Survey crews and mountain supply services need a heavy-load drone that takes off and lands vertically from small clearings and cruises between them on fixed wings. Helicopter hours are too dear for a 30 kg instrument or load, and there is seldom a runway. Each aircraft is ordered by one operator, who fits his own payload, so payload positions and service access must suit loads we don't know yet.

Two people carry it by trailer, rig it with hand tools and fly in rain and summer sun. It stands on grass and stones. The lift system must use the operators' 88.8 V charging sets.

The maker is a small aircraft workshop that can machine, print, mould, laminate, weld, form and cut sheet, and paint. It buys castings, mouldings, composites and electronics from the usual suppliers.

| Target or limit | Value |
|---|---|
| Volume | 60 a year |
| Take-off mass | 100 kg at most |
| Empty mass, without payload or any fuel | 55 kg |
| Payload | 30 kg, at least 35 L in all |
| Cruise | 30 m/s for 4 h with 30 kg |
| Hover | 90 s at take-off and again at landing |
| Flight load | 3.8 g, factor 1.5 |
| Landing load | 3 g |
| Landing pad | 6 x 6 m |
| Lift rotors over the ground | at least 200 mm |
| Largest piece in transport | 3.2 x 0.85 x 1.05 m |
| Emergency stop | at least 0.5 m from any rotor |
| Protection | IP44 |
| Air temperature | up to 40 °C, parked in sun |
| Rigging | 30 min, two people |
| Build cost | 25,000 euros |

The designer's answer:

## What the flight asks for

At 100 kg the weight is 981 N. The ultimate flight load is 981 x 3.8 x 1.5 = 5,590 N. A 3 g landing puts 2,940 N on the ground.

For cruise I assume a lift-to-drag ratio of 10: 98 N x 30 m/s = 2.9 kW, or 4.5 kW at the shaft with a 65% propeller. Four hours take 18 kWh. Batteries at 0.2 kWh/kg would weigh 90 kg, so cruise is on petrol. Hover lasts minutes and needs fast control of each rotor, so it stays electric.

## Two wings and two booms

| Layout | Result |
|---|---|
| One wing, rotor booms across its middle | Same area and mean chord would span 8.6 m. A shorter, deeper wing fits the pad, but each boom overhangs it: 245 N x 0.66 m = 162 N m |
| Tandem wings joined by two booms | Spans 5.1 and 3.5 m; each boom is held at both ends and sees about 100 N m |

The tandem wins. Its wings have about 1.8 m² outside the fuselage, so 30 m/s needs a lift coefficient of 981 / (551 x 1.8) = 1.0. That is high. Stall is estimated at 25 m/s, and at 25 / √cos 30° = 27 m/s in a 30° turn. That margin is thin, so the autopilot banks no further and starts the lift rotors at 28 m/s. Both settings rest on the estimate until a stall test.

The rotors hang under the booms. Thrust then presses each motor against its plate, and the 60 mm wide boom stays out of the downwash. The price is ground clearance, and the wings cover about a sixth of each front disc's inflow and a quarter of each rear one's.

The centre of gravity is kept at y = 1060 to 1100 from the nose. The tank lies there, so burning fuel hardly moves it. Both lift packs sit in front against the engine. Payload goes over the tank and in the front bay.

## Torque at each axis

With the centre of gravity at 1060, the front pair carries 60%, or 292 N a rotor. A 1,016 mm rotor lifting 245 N needs 2.7 kW ideally and about 3.8 kW really: 12 N m at 3,000 rpm. Torque grows with thrust.

| Axis | Needs | Has |
|---|---|---|
| Front lift rotors | 14 N m | 12 rated, 22 peak |
| Rear lift rotors | 10 N m | 12 rated, 22 peak |
| Pusher | 4.5 kW | 13 kW at 7,500 rpm, 16 N m rated |
| Ailerons, the largest surfaces | 0.4 N m at 35 m/s | 3 N m |

All seven surfaces and the throttle use one type of servo. Each lift motor drives directly and runs on two 6003 bearings, which take its 450 N peak thrust easily. A gearbox would only add mass and wear.

Hover draws about 190 A. Two 90 s hovers take 9.5 Ah of the 22 Ah packs, two 12S packs in series for 88.8 V.

## Skins that the price allows

There are 22 large skins. Laid up by hand in carbon at six hours each, they take 132 h, which at 45 euros an hour is near a quarter of the build cost. Polycarbonate formed in female moulds takes about an hour each, gives a smooth outside and needs only 1.5° of draft. It is heavier and much less stiff, so the loads go into a skeleton inside.

| Pieces | Material | Process |
|---|---|---|
| Shells, wing skins, boom and fin halves, hatches | polycarbonate 1.4 to 2 mm | vacuum forming, routing |
| Control surfaces | polycarbonate profile | sawing |
| Frames, ribs, spar webs, boom spines | plywood 4 to 9 mm | laser |
| Hinge webs, cover battens | spruce | sawing |
| Fairings, saddles, pod cheeks, small housings | PA12 | printing |
| Legs, root ribs, gear and boom plates | 7075-T6 | laser, milling |
| Carry blocks, hardpoints | 6061-T6 | milling |
| Tank | HDPE | rotational moulding |
| Spar caps, joiners, longerons | carbon | bought sections |

At 60 a year, printing and laser cutting need no tools. Only the skins, the tank and the control surfaces' one profile pay for tools.

## Getting wing load across the fuselage

Each spar is a 9 mm plywood web between 20 x 3 carbon caps. Two aluminium rings pass its load to a carbon joiner, which slides into a block across the fuselage. A rear panel carries about 1,400 N, centred 0.9 m outside its root. Less the weight of panel and boom, that is about 1,000 N m. The 30 x 22.1 joiner has 1,870 mm³, so it sees about 535 MPa, to be proof-loaded.

Two pins stop each panel turning, and a screw through each pin locks it. Blind-mate connectors join the wiring as the wing slides home, which serves the rigging time.

## Standing on two legs and a fin

The fin under the tail is the third foot, so there is no third leg to carry. The legs are 14 x 76 mm blades, splayed 35°. At 3 g each foot takes about 1.0 kN: 574 N across the blade x 485 mm over the 2,050 mm³ of the net section at the lower screws gives 136 MPa. A leg that lands alone takes three times that, 408 MPa; a 10 mm blade would see 800 and bend. 6061 yields at about 275, so the legs are 7075, which yields at about 470. The bridge between them is 16 mm thick for the same landing: 2,940 N x 324 mm from foot to gear plate, over 56 x 16²/6 = 2,390 mm³, gives 399 MPa, where 12 mm would see 709.

## Fuel, current and the stop

The tank and its own hose joints lie in a closed bay. The bay is coated with fuel-proof epoxy and drains through tubes in nylon sleeves, to keep petrol off the polycarbonate. Mesh with 0.5 mm openings covers the mouths of both tubes and of the hull's own drain. It lies outside, where dirt is seen and brushed off. Lift current runs through a 400 A fuse and a contactor to busbars, then through a 125 A fuse for each controller. The controllers sit on aluminium covers flush with the boom, which cool them. The stop button is under the nose and cuts ignition and lift together.

## Assembly and service

Frames, floors and deck go together round the gear plate, and the shells close over them. Wings and booms are built aside. In the field the wings slide on and take eight lock screws, the booms six and the rotors sixteen. Rubber plugs close the sixteen holes over the motor screws. The booms' seams run through the four holes over their front screws, where no plug would grip, so the crew covers these and the ten on the wings with weatherproof tape from the kit. Silicone closes the slots round the legs and motor leads. With its cover and the board tray off, the tank tilts out through the main hatch. The engine comes off from behind, because its nuts are fixed ahead of the firewall.

## Check against the brief

| Target | Verdict |
|---|---|
| 60 a year | Not shown: only skins, tank and one profile need tools, but the hours of forming, printing and assembly for more than one aircraft a week have to be worked out |
| Take-off 100 kg | Met only by limiting fuel or payload: with both full it would be 64 + 18 + 30 = 112 kg |
| Empty 55 kg | Missed: about 64 kg estimated |
| 30 kg, 35 L | Met: about 27 L over the tank and 13 L in front. A single 30 kg load must be dense, about 1.8 kg/L, to balance. Bulkier ones stay open: does the buyer expect any? They would need the bays or packs moved |
| 30 m/s, 4 h with 30 kg | Endurance missed: 8 L remain, about 1.5 h at an estimated 5.5 L/h. A full 24 L gives 4.4 h with 18 kg. Four hours with 30 kg need 22 L, so an empty mass of 53.5 kg. Speed to be tested |
| Hover 2 x 90 s | To be tested: front motors run above their rating, and wing blockage isn't in the figures. How hot their windings get in 90 s at 40 °C must be worked out first |
| 88.8 V charging sets | Voltage met: 2 x 44.4 V in series. Which plugs the sets have is a question for the operators |
| 3.8 g x 1.5 | To be tested |
| Landing 3 g | To be tested; on one leg alone, 3 g takes the leg to 408 MPa and the bridge to 399, and 7075 yields at about 470 |
| Pad 6 x 6 m | Met: 5.1 m span |
| Grass and stones | Not shown: at 100 kg each leg stands with about 330 N on a 10 x 70 mm pad, or 0.47 MPa. Wider feet for soft ground aren't in the model yet |
| Rotors 200 mm up | Met: about 250 mm |
| Transport | Met: fuselage 2.83 x 0.74 x 0.93 m |
| Stop 0.5 m | Met: about 0.55 m |
| IP44 | Water to be tested. Solids missed: drains, screw holes and the slots round legs and motor leads are closed, but the 5 x 26 mm slots of the servo arms admit a 1 mm wire, and so does the gap of 2 mm and more between each motor plate's rim and the boom's skin. How to close both, and still let water out of the booms, has to be worked out, and the other openings need a try with that wire |
| 40 °C and sun | To be tested; front skins should stay flat to 70 °C |
| Rigging 30 min | To be tested |
| 25,000 euros | Not costed; formed skins, printed fittings and one servo type serve it |

The mass is the main trade-off: formed skins save the hours and cost payload or range. Carbon skins would take 22 x 5 h x 45 euros = 4,950 euros more in labour alone, and their saving has to be worked out: will the buyer pay for them? Empty, the aircraft balances too far aft and must not fly without payload or ballast in front. The autopilot compares front and rear rotor speeds at lift-off and sets down if they show it. Hover tests must set the limit, since the wings block the rear rotors more. That limit, the stall test, the missed mass and endurance, the costing, the gaps named under IP44 and all else that the table leaves open hold up the release. The model below has neither lighter skins nor anything that closes those gaps yet.

design.py (build123d, millimetres) builds the pieces and their assembly, and ends with product, the parts list, where each made piece names the folder of its shop programs. Its other words: bodies: what moves as one, the first standing still; joins: how the copies of a body hold; joints: a tree, each at 0 in the pose drawn; loops: pins that close a linkage; cables: drawn only; order: each copy with the way it comes from, and how far; show: about six seconds of the product at work; carries: the load of its use; yearly: how many are made in a year; spec: the ratings, loads, sizes and flows of such a product; drives: what moves each axis; tools: tool points with their payload; balances: it walks, flies, swims or balances. Part 1 of 5:

FILE: design.py
"""Tandem-wing hybrid VTOL drone. The nose is at y = 0, the aircraft's left side at +x."""

import math
from bisect import bisect
from dataclasses import dataclass
from functools import cache, cached_property

from build123d import *


LEFT, RIGHT = 1, -1
SIDES = {LEFT: "left", RIGHT: "right"}
BOND, PLAY = 0.1, 0.2  # epoxy line between bonded pieces; across a bonded tab or tube
FILLED, SNUG = 0.19, 0.03  # epoxy line against a skin's inner face; under a print that lies on its outer face
PARTING = 0.08  # each of two skins stops this short of their joint
SEAM, PANEL_GAP = 1.5, 0.5  # round a hatch; round the belly panel and the controller covers
DRAFT = 1.5  # degrees, where a moulding meets its parting
EDGE = 0.75  # half thickness of a trailing edge

HULL_WALL, WING_WALL, BOOM_WALL = 2, 1.4, 1.5

# Fuselage: y, half width, top, chine, belly, lean of the sides at the chine in degrees
HULL = [(0, 4, 472, 467, 463, 20), (4, 21, 485, 467, 452, 20), (15, 43, 501, 467, 438, 20), (35, 67, 520, 467, 421, 20),
        (60, 90, 538, 467, 405, 20), (100, 116, 561, 467, 388, 19), (150, 139, 584, 467, 376, 18), (220, 161, 610, 467, 367, 15),
        (300, 178, 633, 467, 363, 12), (500, 201, 674, 469, 359, 5), (800, 211, 702, 473, 357, 0), (1100, 206, 702, 477, 354, 0),
        (1400, 190, 682, 480, 351, 0), (1700, 167, 652, 483, 350, 0), (2000, 139, 622, 486, 358, 0), (2300, 111, 597, 488, 377, 0),
        (2590, 88, 578, 490, 402, 0)]
HULL_FULL = (0.58, 0.72)  # fullness of the section above and below the chine; 0.55 is an ellipse
HULL_LENGTH = 2566
HULL_JOINT = 1493  # forward and aft shells meet on a hoop, to fit the router's table
SILL, REAR_SILL = 545, 560
MAIN_OPENING = [(130, 650), (272, SILL), (1050, SILL), (1075, 730)]  # y, z
REAR_OPENING = [(1570, 690), (1660, REAR_SILL), (2160, REAR_SILL), (2150, 586), (1900, 650)]
OPENING_CORNER = 3.5
BELLY_CUT, BELLY_CORNER = 384, 11  # opening for the legs, under a panel

# Sections: height over chord, where it is highest, where it runs straight to the trailing edge
UPPER, LOWER, FIN_SECTION = (0.1, 0.32, 0.6), (0.03, 0.14, 0.22), (0.0535, 0.3, 0.7)

# Wings and fins: station, leading edge, trailing edge, share of the section's height
FRONT_ROWS = [(90, 116, 850, 0.72), (170, 138, 800, 0.68), (235, 146, 725, 0.7), (300, 149, 605, 0.77), (350, 149, 520, 0.85),
              (400, 147, 460, 0.93), (450, 142, 423, 0.99), (500, 133, 403, 1), (550, 123, 388, 1), (600, 112, 373, 1), (900, 50, 283, 1),
              (1300, -31, 163, 1), (1600, -92, 73, 1), (1660, -101, 55, 1), (1700, -90, 43, 1), (1730, -62, 34, 1), (1750, -30, 28, 1),
              (1770, 9, 22, 1)]
REAR_ROWS = [(60, 1670, 2375, 1), (140, 1745, 2335, 1), (205, 1790, 2310, 1), (300, 1832, 2283, 1), (400, 1868, 2258, 1),
             (500, 1895, 2239, 1), (600, 1916, 2225, 1), (800, 1946, 2207, 1), (1035, 1972, 2200, 1), (1500, 2005, 2200, 1),
             (2000, 2042, 2200, 1), (2370, 2069, 2200, 1), (2430, 2084, 2200, 1), (2480, 2118, 2200, 1), (2520, 2156, 2200, 1),
             (2550, 2187, 2200, 1)]
FIN_ROWS = [(565, 2010, 2556, 1.25), (605, 2040, 2559, 0.95), (635, 2105, 2562, 0.7), (662, 2180, 2567, 0.64), (692, 2255, 2574, 0.7),
            (740, 2325, 2588, 0.85), (806, 2380, 2610, 0.95), (862, 2448, 2634, 1), (897, 2526, 2653, 1), (917, 2606, 2666, 1),
            (930, 2662, 2674, 1)]
BLEND, BLEND_SHARE = (26, 7), 0.7  # where a wing meets the fuselage: length and height; the share of a short stub that it may take
KEEL_ROWS = [(0, 2458, 2640, 1), (100, 2362, 2615, 1), (180, 2282, 2595, 1), (280, 2165, 2570, 1), (360, 2055, 2550, 1), (420, 1980, 2535, 1)]
POST_NECK, POST_HOLE, KEEL_HOLE = 14, 18, 25  # where the fin frame and the keel blade pass through the skin
SHOE, SHOE_TONGUE = 8, 14  # wear shoe under the ventral fin
# A bar in the shoe carries the heel, under the rudder's web and the blade. Tail first at 3 g it reaches 230 MPa, and the heel gives 0.5
HEEL, HEEL_T, HEEL_FLOOR, HEEL_GAP = (2485, 2604), 3, 2.5, 1.5  # from and to; the sole left under it; the gap under the rudder's lower hinge block
# The ventral fin is the third leg. A blade runs from its shoe to the fin frame, and reaches 380 MPa in a landing at 3 g with half of that sideways
KEEL_T, KEEL_NECK, KEEL_HEAD, KEEL_FOOT, KEEL_TOP = 6, 23, 30, 13, 575
KEEL_BEND, KEEL_RADIUS, KEEL_RAKE, KEEL_BOLTS = 404, 36, 12.6, (418, 438, 545, 565)

# Booms: y, half width, top, underside
BOOM_X = 1035
BOOM = [(24, 6, 431, 423), (29, 17, 438, 417), (42, 25, 447, 412), (70, 29, 458, 408), (120, 30, 469, 402), (217, 30, 479, 390),
        (300, 30, 485, 370), (380, 30, 489, 343), (450, 30, 492, 329), (522, 30, 494, 328), (595, 30, 496, 330), (650, 30, 499, 361),
        (720, 30, 502, 388), (850, 30, 506, 411), (1050, 30, 509, 426), (1260, 30, 506, 430), (1460, 30, 500, 421), (1620, 30, 495, 402),
        (1710, 30, 492, 380), (1780, 30, 490, 365), (1850, 30, 489, 363), (1922, 30, 489, 365), (1965, 30, 490, 385), (1995, 30, 488, 403),
        (2060, 28, 482, 431), (2110, 20, 476, 449), (2135, 6, 473, 463)]
BOOM_SHOULDER = (20, 14)  # height of the rounding above and below the flat sides
BOOM_FOOT, BOOM_TAIL = (292, 445), (1952, 461)  # y and z of the steps that lie on and under the saddles
BOOM_SECOND_SCREW = 217
SADDLE_NOSE = 29  # the front saddle's tip is blunt
BOOM_PLATE_T, SPINE_T, BOOM_CORNER, ACCESS_D, FOOT_ACCESS_D, STEP_GAP = 8, 6, 3.5, 10, 12, 1.5
ACCESS_PLUG = 6  # length of the rubber plugs over the motor screws
SPINE_ENDS, BOOM_TONGUE = (BOOM_FOOT[0] + 6, BOOM_TAIL[0] - 6), 80  # how far the foot and tail plates reach into the spine
# Carbon caps on the spine take the boom's bending, 45 MPa for each g, and bridge the seams of its halves
BOOM_CAP, BOOM_CAPS = (15, 1.5), (SPINE_ENDS, (640, 1765))  # width and thickness; from and to, above and below
MOTORS = {"front": (522, 332), "rear": (1850, 367)}  # y, z of the mounting face
MOTOR_PLATE_D, MOTOR_PLATE_T, POD_HEIGHT, POD_WALL = 148, 3, 86, 2.5
MOTOR_SCREWS = [(x, y) for x in (-13, 13) for y in (-20, 20)]
MOTOR_ANGLE, MOTOR_BOLTS = (56, 18, 24), [(-9, 15), (9, 15)]  # length, foot and height; y and z of its bolts through the spine
MOTOR_LEADS = (-15, 48)  # hole for the phase leads, from the motor's axis toward its controller
CONTROLLERS = {"front": (690, 445), "rear": (1700, 442)}  # y, z, each on a flush cover in the boom's -x side
CONTROLLER_SCREWS = [(y, z) for y in (-50, 50) for z in (-20, 20)]
COVER_WINDOW, COVER_CORNER, COVER_T, COVER_POST, COVER_POSTS = (142, 60), 6, 4, (6, 23), [(-64, 0), (64, 0)]

# Lift rotors, 40 x 13 in, and pusher, 29 x 18 in, whose pitch gives 57 m/s at 7500 rpm: radius, chord, thickness, blade angle
ROTOR_BLADE = ((20, 40, 12, 0), (52, 40, 10, 8), (92, 66, 8, 17), (145, 94, 7, 20), (210, 90, 6, 14), (290, 77, 5, 10), (365, 64, 4, 8),
               (445, 50, 3, 7), (490, 41, 2.4, 6), (508, 32, 1.6, 6))
PUSHER_BLADE = ((22, 36, 26, 25), (55, 44, 19, 35), (100, 56, 13, 36), (160, 62, 10, 24), (230, 57, 7, 18), (300, 43, 5, 14), (350, 27, 3.5, 12),
                (368, 13, 2, 11))
MOTOR_D, MOTOR_LENGTH, ROTOR_HUB, ROTOR_SPIGOT, ROTOR_PCD, CLAMP_T = 147, 56, 16, 15, 40, 4
# boom, motor, sense seen from above (1 is anticlockwise), angle at rest
ROTORS = [(LEFT, "front", -1, 111), (RIGHT, "front", 1, 110), (LEFT, "rear", 1, 102), (RIGHT, "rear", -1, 141)]

# Engine, from the face of its mount
ENGINE = Vector(0, 2570, 478)
ENGINE_LUGS = [(x, z) for x in (-34, 34) for z in (-48, 48)]
LUG_T, HUB_FACE, PUSHER_HUB, PUSHER_PILOT, PUSHER_PCD, PUSHER_ANGLE = 6, 165, 30, 10, 34, 8
CYLINDER_Y, CYLINDER_STAGGER, SILENCER_AT, THROTTLE_AT = 72, 9, (76, -73), (24, 70, -64)
SPINNER_D, SPINNER_LENGTH, SPINNER_COLLAR, PUSHER_PLATE_T = 74, 57, 8, 5
DRIVE_PIN, DRIVE_PCD = (3, 10), 67  # two pins pass a starter's torque from the spinner to the clamp plate
# Each lug of the engine lies between two rubbers, whose washers are wider than its hole and hold the engine if a rubber tears. The screws go through spacers
# into clinch nuts on two bars ahead of the firewall, so that the engine and all its rubbers come off from behind
SPACER_D, SPACER_FOOT, NUT_BAR = 14, (30, 3, 10), (24, 124, 3)  # the foot's diameter, its thickness and the height of its cone
LUG_D, ISOLATOR, ISOLATOR_SPIGOT, SNUBBER_T, CLINCH_NUT = 28, (25, 8), 16, 1.5, (11, 4, 8.7, 0.9)  # the nut's body and shank

# Control surfaces, round their hinge: x along it, y aft, z square to the underside
FLAP_CHORD, FLAP_NOSE, FLAP_NOTCH, FLAP_WALL, FLAP_GAP = 46, 5.85, 56, 1.2, 1
HINGE_BLOCK, HINGE_BACK, HINGE_PIN, HINGE_WEB_T, HINGE_TENON = 10, 8, 4, 6, (5, 8, 0.5)  # a block's tenon: its hole in the web, its length, its height over the hinge
# A carbon tube on the hinge line is each surface's spar. It is bonded at its middle only, so that the PC can grow. At full deflection and 35 m/s an aileron
# bows 1.2, and its ends tilt 0.4 degrees where the bushes allow 1.3; its first mode is 56 Hz
FLAP_SPAR, FLAP_BUSH = (8, 6), (4.2, 10)  # diameter and bore; bore and length
RUDDER_FOOT, RUDDER_SERVO, RUDDER_LENGTH = 40, 316, 290
ROD, ARM, EYE, BALL = 50, 16, 5, 4  # servo arm, pushrod and horn make a parallelogram
SERVO_X, SERVO_W, SERVO_T, SERVO_SCREWS = (-41, -8), 36, 15, (-33, -17)
SERVO_WINDOW, TRAY_X, TRAY_W, TRAY_T, TRAY_SCREWS = (-43, 9, 39), (-56, 22), 46, 2, (-50, 16)

# Each spar is a plywood web between two carbon caps; two ringed tongues pass its load to the joiner. At 100 kg the wings are sized for 3.8 g x 1.5:
# the caps then reach 340 MPa, the webs 7 in shear and the joiners 550. Skins close on a bead of thickened adhesive inside their edges, which is not drawn.
# Hardpoints, carry blocks and root ribs are bonded in one assembly jig, and the skins in a jig at 40 C. Wing structure
RIB_T, ROOT_RIB_T, STUB_RIB_T, SPAR_T, CAP, SLEEVE_WALL = 4, 3, 6, 9, (20, 3), 1.5
# A carry block reaches nearly from side to side, and a ferrule lines each joiner's end. The sockets prise with 7 and 13 kN, which is 21 and 27 MPa of shear
# in the joiners and 110 and 140 in the ferrules, with no help from the sleeves; the blocks reach 130 and 185 in bending
CARRY_WALL, CARRY_BORE, FERRULE = 2.5, 8, 150
RING_T, RING_WALL, RING_TONGUE = 16, 3, 14  # along the joiner, round it, and the tongue's height
SPAR_SLOT = 6.5  # the narrowest slot in a web
DOUBLER_T, DOUBLER_END = 4, 590  # plywood behind the rear web, from the root to past the joiner rib
CABLE_WAY = (27, 9, 34, 11)  # through the front wing's inner ribs: behind the spar, height, length and width
STUB_GAP, ROOT_SEAL_T, ROOT_SEAL_W = 1.4, 2, 5  # the root seam, and the foam that is squeezed in it
PIN_D, PIN_Z, PIN_OUT, PIN_SCREW, PIN_FLANGE, LOCK = 10, 6, 28, 20, (16, 3), (24, 20, 16)
PIN_PLAY, LOCK_SLOT = 0.3, (18, 28, 11)  # in the wing's root rib; middle, length and width of the opening over a lock
PLUG, BOOM_PLUG, BOOM_SOCKET, PLUG_NOSE, PLUG_WALL = (56, 20, 24), (18, 32, 22), (18, 32, 34), 10, 1.5
HARDPOINT, HARDPOINT_BOSS, TAIL_SLOT = (30, 10, 14), 14, 10  # width, length behind the screw, height; the slot takes up 2 mm each way in a boom's length
HARDPOINT_SCREWS, HARDPOINT_TAP = (-10, 10), 12

# Fuselage structure
FRAME_T, FLOOR_T, DECK_T, FIREWALL_T, GEAR_PLATE_T = 6, 4, 6, 9, 10
FRAMES = {"Nose frame": 229, "Gear frame": 361, "Power frame": 667, "Tank frame": 777, "Hatch arch": 1082, "Joint frame": 1465,
          "Bay frame": 1560, "Beam frame": 2024, "Tail frame": 2190, "Fin frame": 2415, "Firewall": 2504.5}
FRAME_RIM, ARCH_RIM = 26, 12  # round a frame's window; the hatch arch lets the tank pass
FLOOR, FLOOR_GAP = 401, 4
FLOORS = {"Front floor": ("Gear frame", "Power frame"), "Power floor": ("Power frame", "Tank frame"), "Tank floor": ("Tank frame", "Joint frame"),
          "Rear floor": ("Bay frame", "Tail frame")}
TAB = (28, 24)  # middle and width of the tabs that key a floor into its frames
LONGERON = (54, 385, 10)  # x, z, diameter
TAIL_LONGERONS = [(x, z) for z in (428, 535) for x in (60, -60)]  # they tie the firewall and the fin frame to the tail frame
# Glass laminate inside the shells' seams: from, to, and whether it lies in the belly
SEAM_STRIP, HOOP = (20, 0.5), 50
SEAM_STRIPS = {"Nose strip": (110, 225, True), "Front keel strip": (364, 1468, True), "Rear keel strip": (1518, 2405, True), "Back strip": (1086, 1461, False),
               "Tail strip": (2194, 2402, False)}
LIMBER, BELLY_DRAIN = (15, 6), (-20, 1650)  # x and radius of the notches that lead water aft under the floors, to a hole at the lowest point
GASKET_T, GASKET_FREE, RAIL_T, RAIL_W = 2, 3, 4, 16  # the foam is squeezed by a third
RAILS = {"Main": (278, 1046, SILL), "Rear": (1666, 2140, REAR_SILL)}
TONGUE, PIN_SLOT = (60, 14, 30, 4), 8  # width, reach under the skin ahead and under the hatch, thickness; room for a pin as the hatch swings up
END_SEAL, FRONT_SQUEEZE = 1.35, 0.45  # foam at a hatch's ends: free thickness over the seam's width behind; squeeze, forward and down, in front
LATCH_Y, LATCH_Z, KEEPER_Z, HATCH_SCREW = 1000, 519, 562, (70, 2085)

# At 3 g on one leg alone the leg reaches 408 MPa, and the bridge 399
LEG_AT, LEG_SPLAY, LEG_T, LEG_W, LEG_TANG, LEG_LENGTH, LEG_RAKE, LEG_ROUND = (84, 295, 387.5), 35, 14, 76, 62, 484, 38, 3
LEG_SCREWS = [(x, y) for x in (-46, -14) for y in (-16, 16)]
FOOT_PAD = (10, 70, 2)  # rubber under each foot, against wear and skidding
BRIDGE_TOP, BRIDGE_T, BRIDGE_W, PANEL_POST = 446, 16, 56, 16
BRIDGE_SCREWS = [(x, y) for x in (-20, 20) for y in (-16, 16)]
# The gear plate is screwed through both frames. At 3 g on one leg it reaches 200 MPa, and a screw bears on the plywood with 21
GEAR_PLATE, GEAR_SCREWS = (200, 14, 60), (-90, -60, 60, 90)  # length and width of its two bars, width of the web between them

# The payload has 27 L over the tank and 13 L in the front bay, each on four brackets. 30 kg balance with their middle at y = 875 to 970, such as 22 kg over the tank
# and 8 in front. A lighter payload, or one in the rear bay, is balanced on the front brackets, with 8 kg there when there is none.
# Equipment, apart from the pitot, the satellite receiver and the antennas
# The tank and every joint of its hoses lie in a closed bay, which is coated with fuel-proof epoxy and drains and breathes through the belly. With the cover and
# the board's tray off, the tank tilts up and slides out through the main hatch.
TANK, TANK_Y, TANK_CORNER, TANK_WALL, TANK_TILT = (310, 632, 140), 1106, 25, 3, 13.7
TANK_STEP, FILLER = (92, 32, 9), (838, 54, 17)  # length, depth and radius of the step in its top; y, diameter and height of the neck that stands there
FILLER_MOUTH, TANK_EDGE = 36, 6
TANK_SWAGE = (75, 20, 4)  # x, radius and depth of the grooves that stiffen its top and bottom
TANK_PAD, TANK_BLOCK, TANK_PAD_Z = (200, 10, 60), (110, 40, 60), 460  # the foam at its ends gives it room to grow
TANK_STRAPS, STRAP_W, STRAP_T, STRAP_FOOT = (930, 1200), 20, 1.5, 13
TANK_OPENING, TANK_OPENING_CORNER = (158, 788, 1436), 30  # in the deck: half width, from and to
TANK_RIBS, TANK_RIB_X, HOSE_WAY = {"Front tank rib": 1045, "Rear tank rib": 1260}, 162, (178, 490, 26, 12)  # they prop the deck; x, z, height and width of their slot
COVER_SHEET, COVER_HALF, COVER_ENDS, COVER_SEAL = 3, (177, 166), (780, 1050, 1458), 7  # the tank cover is wider ahead of the hatch arch
COVER_TONGUES, COVER_TONGUE, COVER_TILT = (-140, 0, 140), (30, 14), 4  # its rear edge hooks into the joint frame
COVER_SPACER, TEE_NUT = 12, (15, 1, 5.5)  # the nut's flange, its thickness, and the barrel
BATTEN, STRINGER, STRINGER_X = (30, 10), (10, 14), 151  # width and height of the strips across the cover, under the brackets, and along its rear part
COVER_BEAM_Y = 1400  # a third strip across, which a long payload rests on
BAY_BUSHES = [(-146, 505), (146, 505)]  # x and z in the joint frame: the level sender's lead; the fuel hose
# The fittings in the belly stand in nylon sleeves from the skin up to the tank's floor, so that petrol touches no PC. Vent and drains end clear of the skin's air
DRAINS, DRAIN, DRAIN_OUT = [(-TANK_SWAGE[0], 806), (-32, 1446)], (8, 6), 20
DRAIN_MESH = 0.5  # thickness of the mesh over the mouth of each drain, and of the hull's
VENT_AT, VENT, VENT_OUT = (-76, 1444), (8, 4), 35
COUPLING_AT, COUPLING = (-108, 1442), (18, 6)  # the dry-break fuel coupling
BELLY_FITTINGS = [*((spot, DRAIN[0]) for spot in DRAINS), (VENT_AT, VENT[0]), (COUPLING_AT, COUPLING[0])]
SHIELDS = {"Drain shield": ((-93, -57), (788, 830), BELLY_FITTINGS[:1]), "Fuel shield": ((-132, -14), (1416, 1486), BELLY_FITTINGS[1:])}  # x, y, fittings
SHIELD_T, SHIELD_LIP, SHIELD_SLEEVE, FITTING_RISE, BARB = 2, 3, 6, 7, 14  # a sleeve's hole is so much wider than its fitting, whose thread rises so far over the floor
PACK, PACK_Y, PACK_STRAPS = (91, 128, 200), 434, (400, 468)
SMALL_PACK, SMALL_PACK_Y, SMALL_PACK_STRAPS, PACK_PAD_T, IGNITION = (138, 37, 25), (252, 338), (256.5, 333.5), 2, (70, 60, 26)
POWER_Y, CONTACTOR_X, FUSE_X, POWER_SCREWS, POWER_UNIT, POWER_STUDS = 722, -115, 115, 28, (36, 66, 30), 24
CONVERTER, CONVERTER_AT, CONVERTER_SCREWS, CONVERTER_FOOT = (34, 70, 34), (132, 455), 41, 4
BUSBAR, BUSBAR_PITCH, BUSBAR_Y, BUSBAR_BASE = (138, 18, 4), 24, 38, (146, 100, 9)
BRANCH_FUSE, BRANCH_PITCH, BRANCH_TAB = (19, 30, 11), 50.8, 1.5  # its body, the distance of its holes, its tabs' thickness
TRAY, TRAY_BOLTS, DECK_WAYS = (292, 112, 3), [(x, POWER_Y + y) for x in (-139, 139) for y in (-32, 32)], (161, 22, 76)  # x, width and length of the cable slots
BOARD, BOARD_HOLES, BOARD_POSTS, BOARD_LIFT = (150, 100, 1.6), [(x, y) for x in (-70, 70) for y in (-45, 45)], [(-24, 5), (24, 5)], 8
AUTOPILOT, AUTOPILOT_AT, RADIO, RADIO_AT = (46, 94, 26), (-107, POWER_Y), (50, 74, 18), (107, POWER_Y)
BUTTON, BUTTONS = (19, 28), {"Stop switch": (-55, 135), "Arming switch": (-55, 180)}  # under the nose, about 550 from the nearest rotor
BUTTON_GRIPS = (2.7, 2.4)  # from bezel to nut, over the curved skin
BRACKET, BRACKET_T = (30, 30, 30), 2
FRONT_BRACKETS, REAR_BRACKETS = [(x, y) for y in (525, 635) for x in (-120, 120)], [(x, y) for y in (1780, 1930) for x in (-70, 70)]
DECK_BRACKETS = [(x, y) for y in (797, 1030) for x in (-168, 168)]  # their screws hold the tank cover too
# Connectors on the board, from its middle: eight for the servos in the order of CONTROLS, then the others
SERVO_HEADERS = [(x, 26) for x in (58, -40, 44, -26, 30, -12, 2, 16)]
BOARD_PLUGS = {"packs": [(-52, -42), (-8, -42)], "5 V": [(-29, -42), (15, -42)], "signals": (-58, 36), "radio": (67, 8), "payload": (-67, 14),
               "converter": (69, -12), "monitor": (-69, -3), "engine stop": (36.8, -20), "ignition": (46, -20), "lift stop": (27.6, -36), "arm": (36.8, -36),
               "enable": (46, -36), "cut": (70, -28)}
FUSE_PEG = (3.6, 15.5, 2.4)  # the hole for a fuse holder's peg, from its pack's plug; its diameter
PITOT_Y, PITOT_RISE, PITOT_STEM, PITOT_HOLE, PITOT_LENGTH = 62, 8, (5, 9), 10, 60
STATIC_PORTS = 18  # behind the probe's tip, and 25 ahead of the mast
RECEIVER_Y, ANTENNA_AT, RANGEFINDER, RANGEFINDER_AT, LEAD_HOLE = 1530, (14, 1790), (20, 18), (40, 1537), 6
DOME_Y, DOME = 1690, (56, 6, 11)  # the second satellite antenna, on the rear hatch: diameter, height of its rim and of its cap
BUSH = (16, 12)  # diameter and bore of the rubber bushes for leads and hoses


# ---------------------------------------------------------------- outer form

def sin(degrees):
    return math.sin(math.radians(degrees))


def cos(degrees):
    return math.cos(math.radians(degrees))


def tan(degrees):
    return math.tan(math.radians(degrees))


def faired(rows, x):
    """The row at x, on curves that pass through the given rows and never overshoot them."""
    k = min(max(bisect([r[0] for r in rows], x) - 1, 0), len(rows) - 2)
    step = rows[k + 1][0] - rows[k][0]
    t, out = (x - rows[k][0]) / step, []
    for i in range(1, len(rows[0])):
        rates = [(rows[j + 1][i] - rows[j][i]) / (rows[j + 1][0] - rows[j][0]) for j in (max(k - 1, 0), k, min(k + 1, len(rows) - 2))]
        p, q = (2 * a * b / (a + b) * step if a * b > 0 else 0 for a, b in zip(rates, rates[1:]))
        out.append((1 + 2 * t) * (1 - t) ** 2 * rows[k][i] + t * (1 - t) ** 2 * p + t * t * (3 - 2 * t) * rows[k + 1][i] + t * t * (t - 1) * q)
    return out


def steepness(rows, x):
    """For each column, how much thicker a wall is across the section than square to the surface."""
    return [math.hypot(1, b - a) for a, b in zip(faired(rows, x - 0.5), faired(rows, x + 0.5))]


def spread(a, b, count):
    """Stations from a to b, closer together at both ends."""
    return [a + (b - a) * (1 - cos(180 * k / count)) / 2 for k in range(count + 1)]


def steps(a, b, count):
    return [a + (b - a) * k / count for k in range(count + 1)]


def solve(f, lo, hi):
    """Where f changes its sign between lo and hi."""
    rising = f(hi) > f(lo)
    for _ in range(30):
        mid = (lo + hi) / 2
        lo, hi = (lo, mid) if (f(mid) > 0) == rising else (mid, hi)
    return lo


def room(x=(-3000, 3000), y=(-500, 3500), z=(-500, 1500)):
    """A block between the given limits."""
    return Solid.make_box(x[1] - x[0], y[1] - y[0], z[1] - z[0], Plane((x[0], y[0], z[0])))


def rod(start, way, d, length):
    return Solid.make_cylinder(d / 2, length, Plane(start, z_dir=way))


def bezier(poles, t):
    return tuple(sum(w * p[i] for w, p in zip(((1 - t) ** 3, 3 * t * (1 - t) ** 2, 3 * t * t * (1 - t), t ** 3), poles)) for i in (0, 1))


def hull_poles(y, wall=0):
    """Poles (x, z) of the fuselage's upper and lower quarter at y, from the parting to the chine, a wall's thickness inside the skin."""
    (w, top, chine, belly, lean), slant = faired(HULL, y), steepness(HULL, y)
    w, top, belly = w - wall * slant[0] / cos(lean), top - wall * slant[1], belly + wall * slant[3]
    start = -0.5 * bool(wall)
    return [[(start, z), (full * w, z - math.copysign(full * w * tan(DRAFT), z - chine)),
             (w - min(full * abs(z - chine), 0.5 * w) * tan(lean), chine + full * (z - chine)), (w, chine)] for z, full in zip((top, belly), HULL_FULL)]


def hull_x(y, z, wall=0):
    """Half width of the fuselage at that height."""
    upper, lower = hull_poles(y, wall)
    poles = upper if z > upper[3][1] else lower
    return bezier(poles, solve(lambda t: bezier(poles, t)[1] - z, 0, 1))[0]


def hull_z(x, y, below=False, wall=0):
    """Height of the fuselage's back or belly."""
    poles = hull_poles(y, wall)[below]
    return bezier(poles, solve(lambda t: bezier(poles, t)[0] - abs(x), 0, 1))[1]


def on_hull(x, y, below=False):
    """The plane that touches the skin there, with z outward and y aft."""
    at = lambda u, v: Vector(u, v, hull_z(u, v, below))
    aft, sideways = at(x, y + 1) - at(x, y - 1), at(x + 0.2, y) - at(x - 0.2, y)
    out = sideways.cross(aft) * (-1 if below else 1)
    return Plane(at(x, y), x_dir=aft.cross(out), z_dir=out)


def hull_half(y, wall=0):
    upper, lower = ([(x, y, z) for x, z in poles] for poles in hull_poles(y, wall))
    return Wire([Edge.make_bezier(*upper), Edge.make_bezier(*lower[::-1]), Edge.make_line(lower[0], upper[0])])


@cache
def hull_body(wall=0):
    """The left half of the fuselage, or of the room inside it."""
    return Solid.make_loft([hull_half(y, wall) for y in spread(1.05 * wall, HULL[-1][0] + wall, 56)])


@cache
def hull_stretch(start, end):
    """A short length of that half, which a fitting sits on."""
    return Solid.make_loft([hull_half(y) for y in steps(start, end, 4)])


def skin_height(rows, shape, x, y, wall=0):
    """Height of a wing's or fin's skin over its chord plane; with a wall, of the skin's inner face."""
    nose, tail, share = faired(rows, x)
    chord, (high, peak, straight) = tail - nose, shape
    bend = high * share / ((straight - peak) * (2 - straight - peak))

    def outer(d):
        s = max(d, 0) / chord
        if s < peak:
            return (EDGE + high * share * chord) * (1 - (1 - s / peak) ** 2) ** 0.56
        return EDGE + chord * (high * share - bend * (s - peak) ** 2 if s < straight else 2 * bend * (straight - peak) * (1 - s))
    sweep = steepness(rows, x)[0]
    return min(outer(y - nose + wall * sweep * sin(a)) - wall * cos(a) for a in range(-90, 30, 6)) if wall else outer(y - nose)


def aerofoil(rows, shape, start, end, wall=0, count=44):
    """One side of a wing or fin, along x and above z = 0, or the room inside it."""
    def section(x):
        nose, tail, _ = faired(rows, x)
        if wall:
            nose, tail = nose + wall * steepness(rows, x)[0], solve(lambda y: skin_height(rows, shape, x, y, wall) + 0.5, (nose + tail) / 2, tail)
        ys = [nose + (tail - nose) * (1 - cos(90 * k / 18)) for k in range(19)]
        points = [(x, nose, -0.5 * bool(wall)), *((x, y, skin_height(rows, shape, x, y, wall)) for y in ys[1:])]
        rim = [points[-1], points[0]] if wall else [points[-1], (x, tail, 0), points[0]]
        return Wire([Edge.make_spline(points, parameters=list(range(19))), *(Edge.make_line(a, b) for a, b in zip(rim, rim[1:]))])
    return Solid.make_loft([section(x) for x in spread(start, end, count)])


def hollow_to(rows, shape, wall):
    """The station at which the tip becomes solid."""
    return solve(lambda x: (r := faired(rows, x))[2] * shape[0] * (r[1] - r[0]) + EDGE - wall - 0.6, rows[-6][0], rows[-1][0] - wall)


@dataclass(frozen=True, eq=False)
class Wing:
    """A left wing. Its sizes are in its own frame: x along the span, y aft, z square to the chord plane."""
    name: str
    rows: list
    pivot: tuple  # y and z at which the chord plane crosses the aircraft's middle
    dihedral: float
    incidence: float
    root: int  # the seam
    fairing_joint: int  # y
    spar: tuple  # y at the root rib, then x and y of its outer end
    caps: int  # x at which the spar's caps end
    joiner: tuple  # y, z, diameter, outer end
    joiner_bore: int
    ferrule_wall: float
    carry: int  # length of the block that joins the pair
    locks: tuple  # y of the two root pins
    plug: int  # y of the root connector
    windows: tuple  # from and to, of the root ribs' lightening holes
    ribs: tuple  # x of the ribs behind the spar
    flaps: tuple  # for each control surface: x of its inner end, x of its servo
    flap_length: int
    boom_screw: int  # y in the aircraft
    boom_plug: int
    hardpoint: float  # z of its underside

    @cached_property
    def place(self):
        return Pos(0, *self.pivot) * Rot(0, -self.dihedral, 0) * Rot(-self.incidence, 0, 0) * Pos(0, -self.pivot[0], 0)

    def point(self, x, y, z=0):
        return (self.place * Pos(x, y, z)).position

    def own(self, point):
        return (self.place.inverse() * Pos(point)).position

    def height(self, up, x, y, wall=0):
        return up * skin_height(self.rows, UPPER if up > 0 else LOWER, x, y, wall)

    @cache
    def body(self, up, wall=0):
        """The upper (1) or lower (-1) half from the root to the tip, or the room inside it."""
        shape = UPPER if up > 0 else LOWER
        half = aerofoil(self.rows, shape, self.root - 15 - wall, hollow_to(self.rows, shape, wall) if wall else self.rows[-1][0], wall)
        return half if up > 0 else half.mirror(Plane.XY)

    def outline(self, x, wall=0):
        """Points round the section at x, or round the room in it: from the trailing edge over the top and the nose, and back underneath."""
        nose, tail, _ = faired(self.rows, x)
        if wall:
            nose, tail = nose + wall * steepness(self.rows, x)[0], solve(lambda y: self.height(1, x, y, wall) - self.height(-1, x, y, wall) - 2 * EDGE, (nose + tail) / 2, tail)
        ys = [nose + (tail - nose) * (1 - cos(90 * k / 14)) for k in range(1, 15)]
        return [*(Vector(x, y, self.height(1, x, y, wall)) for y in ys[::-1]), Vector(x, nose, 0), *(Vector(x, y, self.height(-1, x, y, wall)) for y in ys)]

    def off_hull(self, point):
        """How far a point stands out from the fuselage's side."""
        x, y, z = self.point(*point)
        return x - hull_x(y, z)

    def fairing(self, wall=0):
        """The wing from inside the fuselage out to the root seam, swelling into a blend all round; or the room inside it."""
        end = self.root - STUB_GAP
        lengths = [min(BLEND[0], BLEND_SHARE * self.off_hull(p)) for p in self.outline(end)]

        def section(x):
            points, swollen = self.outline(x, wall), []
            for k, (p, length) in enumerate(zip(points, lengths)):
                along = sum(((b - a).normalized() for a, b in zip(points[max(k - 1, 0):k + 1], points[max(k, 1):k + 2])), Vector()).normalized()
                depth = min(max(1 - (self.off_hull(p) + wall) / length, 0), 2)
                swollen.append(p + Vector(0, along.Z, -along.Y) * BLEND[1] * length / BLEND[0] * (depth ** 2 if depth < 1 else 2 - (2 - depth) ** 2))
            upper, lower = swollen[0], swollen[-1]
            return Wire([Edge.make_spline(swollen, parameters=list(range(len(swollen)))),
                         Edge.make_three_point_arc(lower, (upper + lower) / 2 + Vector(0, 0.4 * (upper - lower).length, 0), upper)])
        return Solid.make_loft([section(x) for x in steps(self.rows[0][0], end, 22)])

    def under_saddle(self):
        """The whole section at the boom, grown by the bond line, in the aircraft's frame."""
        def section(x):
            nose, tail, _ = faired(self.rows, x)
            ys = [nose + (tail - nose) * (1 - cos(90 * k / 18)) for k in range(1, 19)]
            upper, lower = ([(x, y - SNUG, self.height(up, x, y) + up * SNUG) for y in ys] for up in (1, -1))
            points = [*upper[::-1], (x, nose - 2 * BOND, 0), *lower]
            return Wire([Edge.make_spline(points, parameters=list(range(37))), Edge.make_line(points[-1], points[0])])
        return self.place * Solid.make_loft([section(x) for x in steps(BOOM_X - 45, BOOM_X + 45, 4)])


# With these incidences the elevators trim within 5 degrees of neutral at 35 m/s
FRONT = Wing("front", FRONT_ROWS, pivot=(200, 483), dihedral=-4.35, incidence=5.5, root=235, fairing_joint=448, spar=(285, 1640, -40), caps=1450, joiner=(205, 9.5, 25, 488),
             joiner_bore=20, ferrule_wall=1.5, carry=260, locks=(372, 455), plug=326, windows=((228, 274), (388, 439), (471, 530), (536, 590)),
             ribs=(1064, 1350, 370, 492, 790), flaps=((510, 640),), flap_length=440, boom_screw=122, boom_plug=160, hardpoint=414.5)
REAR = Wing("rear", REAR_ROWS, pivot=(2085, 465), dihedral=0.5, incidence=4, root=205, fairing_joint=2060, spar=(2024, 2380, 2087), caps=2210, joiner=(2000, 12, 30, 560),
            joiner_bore=22, ferrule_wall=2, carry=250, locks=(1945, 2084), plug=1880, windows=((1812, 1844), (2036, 2068), (2100, 2156), (2162, 2210)),
            ribs=(800, 1064, 1700, 2200, 500), flaps=((1290, 1400), (1832, 1920)), flap_length=520, boom_screw=2068, boom_plug=2018, hardpoint=476)
# Webs divide the flat skin panels behind the spars. In front these are then 62 wide, and stay flat up to 70 C
PANEL_WEBS = {"Rear web": (REAR, (208.1, 2125), (1280, 2125)), "Front inner web": (FRONT, (495, 288), (1061, 176)), "Front outer web": (FRONT, (1067, 162), (1560, 30))}
SERVO_ARCH = (535, 642, 12)  # in the front inner web: x from and to, and the height over the chord plane
# Carbon laminate with its fibres at 45 degrees lines both rear skins from the spar to the hinge web, and is filleted to them. It triples the outer wing's
# torsional stiffness, to 390 N m2 at x = 1450 and 190 at 2100, which clears a dive of 76 m/s
LINER, LINER_T = (1067, 2197), 0.25
WINGS = (FRONT, REAR)
UPRIGHT = Plane((0, 0, 0), x_dir=(0, 0, 1), z_dir=(-1, 0, 0)).location  # a fin's span along z, its skin toward -x


@cache
def fin_body(keel, wall=0):
    """The left half of the ventral or the upper fin, or of the room inside it."""
    if keel:
        half = aerofoil(KEEL_ROWS, FIN_SECTION, -5 - wall, KEEL_ROWS[-1][0] + wall, wall, 12)
    else:
        half = aerofoil(FIN_ROWS, FIN_SECTION, FIN_ROWS[0][0] - wall, hollow_to(FIN_ROWS, FIN_SECTION, wall) if wall else FIN_ROWS[-1][0], wall, 36)
        half = Pos(0, 0, PARTING) * half
    return (UPRIGHT * half).mirror(Plane.YZ)


def boom_poles(y, wall=0):
    """Poles (x, z) of a boom's upper and lower shoulder at y, from the parting to the flat side."""
    (w, top, under), slant = faired(BOOM, y), steepness(BOOM, y)
    share = min(1, 0.9 * (top - under) / sum(BOOM_SHOULDER))
    poles = []
    for z, way, high, lean in zip((top, under), (-1, 1), BOOM_SHOULDER, slant[1:]):
        side, crown, wide = z + way * high * share, z + way * wall * lean, w - wall * slant[0]
        poles.append([(-0.5 * bool(wall), crown), (0.62 * wide, crown + way * 0.62 * wide * tan(DRAFT)), (wide, side + 0.62 * (crown - side)), (wide, side)])
    return poles


@cache
def boom_body(wall=0, whole=False, stretch=None):
    """The +x half of a boom with its saddles, or of the room inside it; whole: both halves; stretch: only from one y to another."""
    def section(y):
        upper, lower = ([(max(x, 0) if whole else x, y, z) for x, z in poles] for poles in boom_poles(y, wall))
        half = [Edge.make_bezier(*upper), Edge.make_line(upper[3], lower[3]), Edge.make_bezier(*lower[::-1])]
        return Wire(half + ([e.mirror(Plane.YZ) for e in half[::-1]] if whole else [Edge.make_line(lower[0], upper[0])]))
    return Solid.make_loft([section(y) for y in (steps(*stretch, 4) if stretch else spread(BOOM[0][0] + 2 * wall, BOOM[-1][0] - 3 * wall, 90))])


def boom_x(y, z, wall=0):
    """Half width of a boom at that height."""
    upper, lower = boom_poles(y, wall)
    if lower[3][1] <= z <= upper[3][1]:
        return upper[3][0]
    poles = upper if z > upper[3][1] else lower
    return bezier(poles, solve(lambda t: bezier(poles, t)[1] - z, 0, 1))[0]


def across(place, axis="x"):
    """The mirror image of a place on the aircraft's other side, for a piece that is symmetric along that axis of its own."""
    plane, flip = Plane(place), lambda v: Vector(-v.X, v.Y, v.Z)
    return Plane(flip(plane.origin), x_dir=flip(plane.x_dir) * (-1 if axis == "x" else 1), z_dir=flip(plane.z_dir) * (-1 if axis == "z" else 1)).location


def pairs(places, axis="x"):
    return [p for place in places for p in (place, across(place, axis))]


def sided(place, side, axis="x"):
    return place if side == LEFT else across(place, axis)


def on_side(shape, side):
    """A shape of the left side, or its mirror image for the right."""
    return shape if side == LEFT else shape.mirror(Plane.YZ)


def hinge_place(rows, shape, x):
    """The hinge of a control surface, opposite the trailing edge's point at x; shape is the section on its servo's side."""
    high, peak, straight = shape
    near, far = (Vector(x + u, faired(rows, x + u)[1], -EDGE) for u in (45, 90))
    tail, along = 2 * near - far, (far - near).normalized()
    slope = 2 * high / (2 - straight - peak) / along.X
    aft = (Vector(0, 0, 1).cross(along) + Vector(0, 0, slope)).normalized()
    up = along.cross(aft)
    return Plane(tail - aft * FLAP_CHORD + up * FLAP_NOSE, x_dir=along, z_dir=up).location


def flap_span(length):
    return length + 2 * (HINGE_BLOCK + FLAP_GAP)


def notch(hinge, length):
    """Corners of the cut-out in the chord plane that takes control surfaces and their hinge blocks."""
    plane = Plane(hinge)
    tail = plane.from_local_coords((0, FLAP_CHORD, -FLAP_NOSE))
    along, aft = plane.x_dir, Vector(0, 0, 1).cross(plane.x_dir)
    return [tuple(tail + along * u + aft * v)[:2] for u, v in ((-PLAY, 10), (-PLAY, -FLAP_NOTCH), (length + PLAY, -FLAP_NOTCH), (length + PLAY, 10))]


def servo_window(hinge):
    """Corners, in the chord plane, of the window that a servo goes in by."""
    start, end, width = SERVO_WINDOW
    return [tuple((hinge * Pos(u, v - ROD, -FLAP_NOSE)).position)[:2] for u, v in ((start, -width / 2), (end, -width / 2), (end, width / 2), (start, width / 2))]


def profile(corners, radius=0):
    face = Face(Wire.make_polygon(corners))
    return face.fillet_2d(radius, face.vertices()) if radius else face


def prism(corners, radius, plane=Plane.XY, reach=400):
    """A profile with round corners, right through along the plane's normal."""
    return Solid.extrude(plane.offset(-reach) * profile(corners, radius), plane.z_dir * 2 * reach)


def run_out(curves, reach=16):
    """The curves as one wire, carried on straight past both ends."""
    first, last = curves[0], curves[-1]
    return Wire([Edge.make_line(first @ 0 - (first % 0) * reach, first @ 0), *curves, Edge.make_line(last @ 1, last @ 1 + (last % 1) * reach)])


def beyond(edge, out, plane=Plane.XY):
    """What is trimmed off along a wire in the plane: all that lies toward out from it."""
    a, b = edge @ 0, edge @ 1
    wide = (b - a).normalized() * 250
    scrap = Face(Wire([*edge.edges(), *Wire.make_polygon([b, b + wide, b + wide + out, a - wide + out, a - wide, a], close=False).edges()]))
    return Solid.extrude(plane.offset(-800) * scrap, plane.z_dir * 1600)


def hollowed(outer, inner):
    """The wall between two lofts that end in the same planes across x."""
    ends = [loft.faces().filter_by(Plane.YZ).sort_by(Axis.X) for loft in (outer, inner)]
    skins = [face for loft, flat in zip((outer, inner), ends) for face in loft.faces() if face not in flat]
    return Solid(Shell([*skins, *(Face(a.outer_wire(), [b.outer_wire()]) for a, b in zip(*ends))]))


def band(*sides):
    """A face bounded by splines through each list of points, with straight lines between them."""
    edges = []
    for side, following in zip(sides, (*sides[1:], sides[0])):
        edges += [Edge.make_spline(side), Edge.make_line(side[-1], following[0])]
    face = Face(Wire(edges))
    return face if face.normal_at().Z > 0 else -face


# ---------------------------------------------------------------- fuselage

RUDDER_HINGE = hinge_place(KEEL_ROWS, FIN_SECTION, RUDDER_FOOT)
RUDDER_HORN = hinge_place(KEEL_ROWS, FIN_SECTION, RUDDER_SERVO)
TAIL_MOUTH = [(HULL_LENGTH, 384), (HULL_LENGTH + 40, 384), (HULL_LENGTH + 40, 594), (HULL_LENGTH, 594)]
BELLY_OPENING = [(FRAMES["Nose frame"], 300), (FRAMES["Nose frame"], BELLY_CUT), (FRAMES["Gear frame"], BELLY_CUT), (FRAMES["Gear frame"], 300)]
HATCH_SCREW_AT = on_hull(*HATCH_SCREW).location
DOME_Z = round(hull_z(0, DOME_Y)) + 4
RUDDER_NOTCH = notch(RUDDER_HINGE * Pos(-HEEL_GAP, 0, 0), flap_span(RUDDER_LENGTH) + HEEL_GAP)
KEEL_HOLE_Y = FRAMES["Fin frame"] + FRAME_T / 2 + KEEL_T
KEEL_PLACE = Plane((0, FRAMES["Fin frame"] + FRAME_T / 2, KEEL_BEND), x_dir=(-1, 0, 0), z_dir=(0, 1, 0)).location  # the blade's head: y up, z aft
KEEL_LEG = Pos(0, 0, KEEL_T + KEEL_RADIUS) * Rot(-KEEL_RAKE, 0, 0) * Pos(0, 0, -KEEL_T - KEEL_RADIUS)  # and from there, its raked leg
KEEL_LENGTH = round(((KEEL_PLACE * KEEL_LEG).position.Z - KEEL_FOOT) / cos(KEEL_RAKE))


def tray_screws(hinge):
    """Places of the two screws of a servo tray, z pointing out of the skin."""
    return [hinge * Pos(u, -ROD, -FLAP_NOSE - TRAY_T) * Rot(180, 0, 0) for u in TRAY_SCREWS]


def tray_holes(hinge):
    """Where those screws pass the skin, in the chord plane."""
    return [tuple((place * Pos(0, 0, -TRAY_T - WING_WALL / 2)).position)[:2] for place in tray_screws(hinge)]


def skin_holes(aft, side):
    """Drilled holes of a shell: the plane on the skin, and the diameter."""
    upright = lambda x, y, below: Plane((x, y, hull_z(x, y, below)), z_dir=(0, 0, -1 if below else 1))
    halves = [(FRAMES["Fin frame"], False, POST_HOLE), (KEEL_HOLE_Y, True, KEEL_HOLE), (RECEIVER_Y, False, LEAD_HOLE)] if aft else [(PITOT_Y, False, PITOT_HOLE)]
    holes = [(upright(0, y, below), d) for y, below, d in halves]
    if aft and side == LEFT:
        holes += [(on_hull(*ANTENNA_AT, below=True), 6.5), (on_hull(*RANGEFINDER_AT, below=True), RANGEFINDER[0] + PLAY)]
    if aft and side == RIGHT:
        holes += [(on_hull(*BELLY_DRAIN, below=True), 6)]
    if not aft and side == RIGHT:
        holes += [(upright(*spot, True), d + SHIELD_SLEEVE) for spot, d in BELLY_FITTINGS] + [(on_hull(*spot, below=True), BUTTON[0] + PLAY) for spot in BUTTONS.values()]
    return holes


def root_windows(wing):
    """Under a root fairing, for the sleeve and for the cables: y, z, length and height."""
    (y, z, d, _), x = wing.joiner, wing.root - 65
    sleeve, cables = wing.point(x, y, z), wing.point(x, wing.plug, PIN_Z + 4)
    return [(round(sleeve.Y), round(sleeve.Z), d + 9, d + 8), (round(cables.Y), round(cables.Z), 64, 28)]


def opening(corners):
    return prism([*corners, (corners[-1][0], 800), (corners[0][0], 800)], OPENING_CORNER, Plane.YZ)


@cache
def shell_blank(aft):
    """A left shell before it is drilled."""
    with BuildPart() as shell:
        add(hull_body() & room((PARTING, 400), (HULL_JOINT + PARTING, 3000) if aft else (-10, HULL_JOINT - PARTING)))
        add(hull_body(HULL_WALL), mode=Mode.SUBTRACT)
        add([opening(REAR_OPENING if aft else MAIN_OPENING), prism(TAIL_MOUTH if aft else BELLY_OPENING, BELLY_CORNER, Plane.YZ)], mode=Mode.SUBTRACT)
        with BuildSketch(Plane.YZ):
            for y, z, length, high in root_windows(REAR if aft else FRONT):
                with Locations((y, z)):
                    SlotOverall(length, high)
        extrude(amount=300, mode=Mode.SUBTRACT)
    return shell.part


def make_shell(aft, side):
    with BuildPart() as shell:
        add(on_side(shell_blank(aft), side))
        add([rod(plane.offset(-9).origin, plane.z_dir, d, 18) for plane, d in skin_holes(aft, side)], mode=Mode.SUBTRACT)
    return shell.part


def fin_root(keel):
    """The edge (y, z) along which a fin's half stands on the fuselage."""
    rows, span, away = (KEEL_ROWS, (340, 420), -1) if keel else (FIN_ROWS, (566, 640), 1)
    nose, tail = (faired(rows, solve(lambda z: z - hull_z(0, faired(rows, z)[k], keel), *span))[k] for k in (0, 1))
    meets = lambda y: solve(lambda z: z - hull_z(max(0, skin_height(rows, FIN_SECTION, z, y, WING_WALL)), y, keel), *span) + away * BOND
    return run_out([Edge.make_spline([(y, meets(y)) for y in steps(nose, tail, 16)])])


@cache
def fin_blank(keel):
    """The left half of a fin, trimmed to the fuselage."""
    with BuildPart() as half:
        add(fin_body(keel) & room(x=(PARTING, 100), z=(SHOE + PARTING, 1000)) if keel else fin_body(keel))
        add(fin_body(keel, WING_WALL), mode=Mode.SUBTRACT)
        add([beyond(fin_root(keel), Vector(0, 100 if keel else -100), Plane.YZ), *[UPRIGHT * prism(RUDDER_NOTCH, 1.5)] * keel], mode=Mode.SUBTRACT)
    return half.part

def make_fin_half(keel, side):
    with BuildPart() as half:
        add(on_side(fin_blank(keel), side))
        if keel and side == LEFT:
            add([UPRIGHT * prism(servo_window(RUDDER_HORN), 2), *(rod((0, y, z), (1, 0, 0), 2.5, 30) for z, y in tray_holes(RUDDER_HORN))], mode=Mode.SUBTRACT)
    return half.part


@cache
def left_fairing(wing):
    with BuildPart() as fairing:
        add(hollowed(wing.fairing(), wing.fairing(WING_WALL)))
        add(wing.place.inverse() * Pos(1.6 * BOND, 0, 0) * hull_body(), mode=Mode.SUBTRACT)
    return fairing.part


@cache
def fairing_part(wing, tail):
    return left_fairing(wing) & room(y=(wing.fairing_joint + PARTING, 3000) if tail else (0, wing.fairing_joint - PARTING))


def make_fairing(wing, tail, side):
    """The nose or the tail of a root fairing, each as long as the printer takes."""
    with BuildPart() as fairing:
        add(on_side(fairing_part(wing, tail), side))
    return fairing.part


@cache
def hatch_form(rear, wall=0):
    """A hatch before trimming, or the room under it: the fuselage's back in one smooth piece."""
    corners = REAR_OPENING if rear else MAIN_OPENING
    low = corners[1][1] - 6 - wall

    def section(y):
        poles = hull_poles(y, wall)[0]
        half = [bezier(poles, t) for t in steps(0, solve(lambda t: bezier(poles, t)[1] - low, 0, 1), 15)[1::2]]
        points = [(-x, y, z) for x, z in half[::-1]] + [(x, y, z) for x, z in half]
        return Wire([Edge.make_spline(points, parameters=list(range(16))), Edge.make_line(points[-1], points[0])])
    start, end = (1575, 2185) if rear else (170, 1100)
    return Solid.make_loft([section(y) for y in steps(start - wall, end + wall, 16)])


def hatch_ends(rear, seam=SEAM):
    """The front and the rear edge of a hatch in plan, a seam's width inside its opening, or two at the rear hatch's rear edge: for each, its stretches from right to left."""
    corners = REAR_OPENING if rear else MAIN_OPENING

    def stretch(a, b, shift, wall=HULL_WALL):
        at = lambda t: (a[0] + (b[0] - a[0]) * t + shift, a[1] + (b[1] - a[1]) * t)
        over = lambda t: at(t)[1] - hull_z(0, at(t)[0], wall=wall)
        if over(1) < 0:
            return [(hull_x(*at(t), wall), at(t)[0]) for t in steps(0, 1, 4)]
        crown = solve(over, 0, 1)
        half = [(hull_x(*at(t), wall), at(t)[0]) for t in (crown * (1 - (k / 11) ** 2) for k in (11, 9, 7, 5, 3, 1))]
        return [(-x, y) for x, y in half] + half[::-1]
    front = [stretch(corners[1], corners[0], seam)]
    if not rear:
        return front, [stretch(corners[2], corners[3], -seam)]
    corner, crown = stretch(corners[2], corners[3], -2 * seam, 0), stretch(corners[3], corners[4], -2 * seam, 0)
    return front, [[(-x, y) for x, y in corner], crown, corner[::-1]]


def hatch_edge(stretches):
    return run_out([Edge.make_spline(points) for points in stretches])


@cache
def hatch_skin(rear, wall=HULL_WALL):
    """The fuselage's back over a hatch's sill."""
    return hatch_form(rear) - hatch_form(rear, wall) & room(z=((REAR_SILL if rear else SILL) + 1, 1000))


def make_hatch(rear):
    with BuildPart() as hatch:
        add(hatch_skin(rear))
        for stretches, way in zip(hatch_ends(rear), (-1, 1)):
            add(beyond(hatch_edge(stretches), Vector(0, 200 * way)), mode=Mode.SUBTRACT)
        if rear:
            with Locations(*pairs([HATCH_SCREW_AT * Pos(0, 0, 1)])):
                Hole(2.25, 5)
            with Locations((0, DOME_Y, DOME_Z)):
                Hole(LEAD_HOLE / 2, 10)
    return hatch.part


def hatch_crown(rear):
    """The middle of a hatch's front edge, which it swings up about."""
    y = min(y for _, y in hatch_ends(rear)[0][0])
    return Vector(0, y, hull_z(0, y, wall=HULL_WALL))


def make_hatch_tongue(rear):
    """Bonded under a hatch's front edge, it hooks under the fuselage's skin"""
    (width, ahead, behind, thick), y = TONGUE, hatch_crown(rear).Y
    with BuildPart() as tongue:
        add(hatch_form(rear, HULL_WALL + FILLED))
        add(hatch_form(rear, HULL_WALL + FILLED + thick), mode=Mode.SUBTRACT)
        add(prism([(-width / 2, y - ahead), (width / 2, y - ahead), (width / 2, y + behind), (-width / 2, y + behind)], 8, reach=800), mode=Mode.INTERSECT)
    return tongue.part


def make_end_seal(rear, end):
    """The foam on a hatch's front (0) or rear (1) edge, before it is squeezed. In front it is a wedge that lies on the opening's slanted edge."""
    out = Vector(0, 1000 if end else -1000)
    with BuildPart() as seal:
        add(hatch_skin(rear, 2 * HULL_WALL) if rear and end else hatch_skin(rear))
        add(beyond(hatch_edge(hatch_ends(rear)[end]), -out), mode=Mode.SUBTRACT)
        if end:
            add(beyond(hatch_edge(hatch_ends(rear, (1 - END_SEAL) * SEAM)[end]), out), mode=Mode.SUBTRACT)
        else:
            add(Pos(0, -FRONT_SQUEEZE, -FRONT_SQUEEZE) * opening(REAR_OPENING if rear else MAIN_OPENING), mode=Mode.INTERSECT)
    return seal.part


def rail_pin(name):
    start, _, sill = RAILS[name]
    return hull_x(start + 25, sill + GASKET_T + RAIL_T, HULL_WALL) - RAIL_W / 2, start + 25


def pin_slots(name):
    x, y = rail_pin(name)
    return [Pos(s * x, y + PIN_SLOT / 2) * SlotCenterToCenter(PIN_SLOT, 4.6, rotation=90) for s in SIDES]


def make_rail(name, gasket=False):
    """The strip bonded inside each edge of a hatch, or the foam seal under it."""
    start, end, sill = RAILS[name]
    edge = [(hull_x(y, sill + GASKET_T + RAIL_T, HULL_WALL + BOND), y) for y in steps(start, end, 10)]
    with BuildPart() as rail:
        with BuildSketch():
            add(band(edge, [(x - RAIL_W, y) for x, y in edge[::-1]]))
            with Locations(rail_pin(name)):
                Circle(2.5 if gasket else 2.1, mode=Mode.SUBTRACT)
        extrude(amount=(GASKET_FREE if gasket else RAIL_T) / 2, both=True)
    return rail.part


def hull_section(y, thickness, inset=0):
    """The face (x, z) that fits inside the skin all along a frame's thickness."""
    narrow = min((y - thickness / 2, y + thickness / 2), key=lambda s: faired(HULL, s)[0])
    upper, lower = ([(0, poles[0][1]), *poles[1:]] for poles in hull_poles(narrow, HULL_WALL + BOND + inset))
    half = [Edge.make_bezier(*lower), Edge.make_bezier(*upper[::-1])]
    face = Face(Wire(half + [e.mirror(Plane.YZ) for e in half]))
    return face if face.normal_at().Z > 0 else -face


def frame_place(y):
    return Plane((0, y, 0), x_dir=(1, 0, 0), z_dir=(0, -1, 0)).location


def fin_post(rows, y, start, end, gap):
    """The part of a frame that reaches into a fin."""
    edge = [(min(skin_height(rows, FIN_SECTION, z, y + s, WING_WALL + gap) for s in (-FRAME_T / 2, FRAME_T / 2)), z) for z in steps(start, end, 12)]
    return band(edge, [(-x, z) for x, z in edge[::-1]])


FIREWALL_FACE = FRAMES["Firewall"] + FIREWALL_T / 2
FIREWALL_WAYS = [(-62, 455), (62, 455)]  # x, z: the leads of ignition and throttle; the fuel hose
IGNITION_SCREWS = [(s * (IGNITION[0] / 2 + STRAP_FOOT), ENGINE.Z) for s in SIDES]
BRACKET_SCREWS = [(x, 426) for x in (-9, 9)]
COVER_Z = SILL + GASKET_T  # the tank cover's underside
COVER_TOP = COVER_Z + COVER_SHEET
KEEL_FRAMES = ("Power frame", "Tank frame", "Joint frame", "Bay frame", "Tail frame")  # those that the longerons and keel strips pass


def seam_edge(name, y):
    """Height of a seam strip's outer face, whose edges lie on the shells."""
    return hull_z(SEAM_STRIP[0] / 2, y, SEAM_STRIPS[name][2], HULL_WALL + BOND)


def make_seam_strip(name):
    (start, end, below), (width, thick) = SEAM_STRIPS[name], SEAM_STRIP
    edge = [(y, seam_edge(name, y)) for y in steps(start, end, 16)]
    with BuildPart() as strip:
        with BuildSketch(Plane.YZ):
            add(band(edge, [(y, z + (thick if below else -thick)) for y, z in edge[::-1]]))
        extrude(amount=width / 2, both=True)
    return strip.part


def make_joint_hoop():
    """Laps the joint of the forward and aft shells."""
    with BuildPart() as hoop:
        for inset, mode in ((BOND / 2, Mode.ADD), (BOND / 2 + SEAM_STRIP[1], Mode.SUBTRACT)):
            add(Solid.make_loft([frame_place(y) * hull_section(y, 0, inset).outer_wire() for y in (HULL_JOINT - HOOP / 2, HULL_JOINT + HOOP / 2)]), mode=mode)
    return hoop.part


def make_frame(name):
    y, wall = FRAMES[name], name == "Firewall"
    thickness = FIREWALL_T if wall else FRAME_T
    under_deck = y < FRAMES["Hatch arch"]
    low, high = {"Hatch arch": (SILL, 800), "Beam frame": (FLOOR, 506)}.get(name, (0, SILL - DECK_T if under_deck else 800))
    window = {"Nose frame": (395, 432), "Gear frame": (472, 520), "Hatch arch": (0, 800), "Joint frame": (COVER_TOP + 10, 800), "Bay frame": (425, 800),
              "Tail frame": (446, 518), "Fin frame": (454, 518), "Power frame": (445, 522), "Beam frame": (419, 446)}.get(name)
    with BuildPart() as frame:
        with BuildSketch():
            add(hull_section(y, thickness))
            add(profile([(-300, low), (300, low), (300, high), (-300, high)]), mode=Mode.INTERSECT)
            if name == "Fin frame":
                top = faired(HULL, y - FRAME_T / 2)[1]
                add(fin_post(FIN_ROWS, y, top + 0.5, 815, BOND))
                with Locations((0, top)):
                    Rectangle(POST_NECK, 16)
                with Locations(*[(0, z) for z in KEEL_BOLTS]):
                    Circle(2.65, mode=Mode.SUBTRACT)
            if name == "Beam frame":
                with Locations(*[(s * TAB[0], FLOOR) for s in SIDES]):
                    Rectangle(TAB[1], 2 * FLOOR_T)
            if window:
                rim = ARCH_RIM if name == "Hatch arch" else FRAME_RIM
                add(hull_section(y, thickness, rim) & profile([(-300, window[0]), (300, window[0]), (300, window[1]), (-300, window[1])]), mode=Mode.SUBTRACT)
            if name == "Joint frame":
                with Locations(*[(x, COVER_TOP) for x in COVER_TONGUES]):
                    Rectangle(COVER_TONGUE[0] + 1, COVER_SHEET + 1.5, align=(Align.CENTER, Align.MAX), mode=Mode.SUBTRACT)
                with Locations(*BAY_BUSHES):
                    Circle(BUSH[0] / 2, mode=Mode.SUBTRACT)
            if any(name in ends for ends in FLOORS.values()):
                with Locations(*[(s * TAB[0], FLOOR - FLOOR_T / 2) for s in SIDES]):
                    Rectangle(TAB[1] + PLAY, FLOOR_T + 2 * PLAY, mode=Mode.SUBTRACT)
            if name in ("Nose frame", "Gear frame"):
                with Locations(*[(x, BRIDGE_TOP + GEAR_PLATE_T / 2) for x in GEAR_SCREWS]):
                    Circle(2.65, mode=Mode.SUBTRACT)
            if name in KEEL_FRAMES:
                seat = max(seam_edge("Front keel strip", y + s * FRAME_T / 2) for s in SIDES) + SEAM_STRIP[1] + BOND / 2
                with Locations((0, seat)):
                    Rectangle(2 * LIMBER[0], 10, align=(Align.CENTER, Align.MAX), mode=Mode.SUBTRACT)
                with Locations(*[(s * LIMBER[0], seat) for s in SIDES]):
                    Circle(LIMBER[1], mode=Mode.SUBTRACT)
                with Locations(*[(s * LONGERON[0], LONGERON[1]) for s in SIDES]):
                    Circle((LONGERON[2] + PLAY) / 2, mode=Mode.SUBTRACT)
            if y >= FRAMES["Tail frame"]:
                with Locations(*TAIL_LONGERONS):
                    Circle((LONGERON[2] + PLAY) / 2, mode=Mode.SUBTRACT)
            if wall:
                for x, z, d in [*((*spot, BUSH[0]) for spot in FIREWALL_WAYS), *((x, ENGINE.Z + z, 6.6) for x, z in ENGINE_LUGS)]:
                    with Locations((x, z)):
                        Circle(d / 2, mode=Mode.SUBTRACT)
        extrude(amount=thickness / 2, both=True)
        if wall:
            with Locations(*[(x, z, thickness / 2) for x, z in BRACKET_SCREWS + IGNITION_SCREWS]):
                Hole(1)
    return frame.part


def plan(start, end, z, inset=0):
    """The face (x, y) that fits inside the skin at height z."""
    edge = [(hull_x(y, z, HULL_WALL + BOND) - inset, y) for y in steps(start, end, 4 + math.ceil((end - start) / 40))]
    return band(edge, [(-x, y) for x, y in edge[::-1]])


def between(first, last):
    return FRAMES[first] + FRAME_T / 2, FRAMES[last] - FRAME_T / 2


def tabs(start, end):
    return [profile([(x - TAB[1] / 2, a), (x + TAB[1] / 2, a), (x + TAB[1] / 2, b), (x - TAB[1] / 2, b)])
            for x in (-TAB[0], TAB[0]) for a, b in ((start - FRAME_T / 2 + BOND, start), (end, end + FRAME_T / 2 - BOND))]
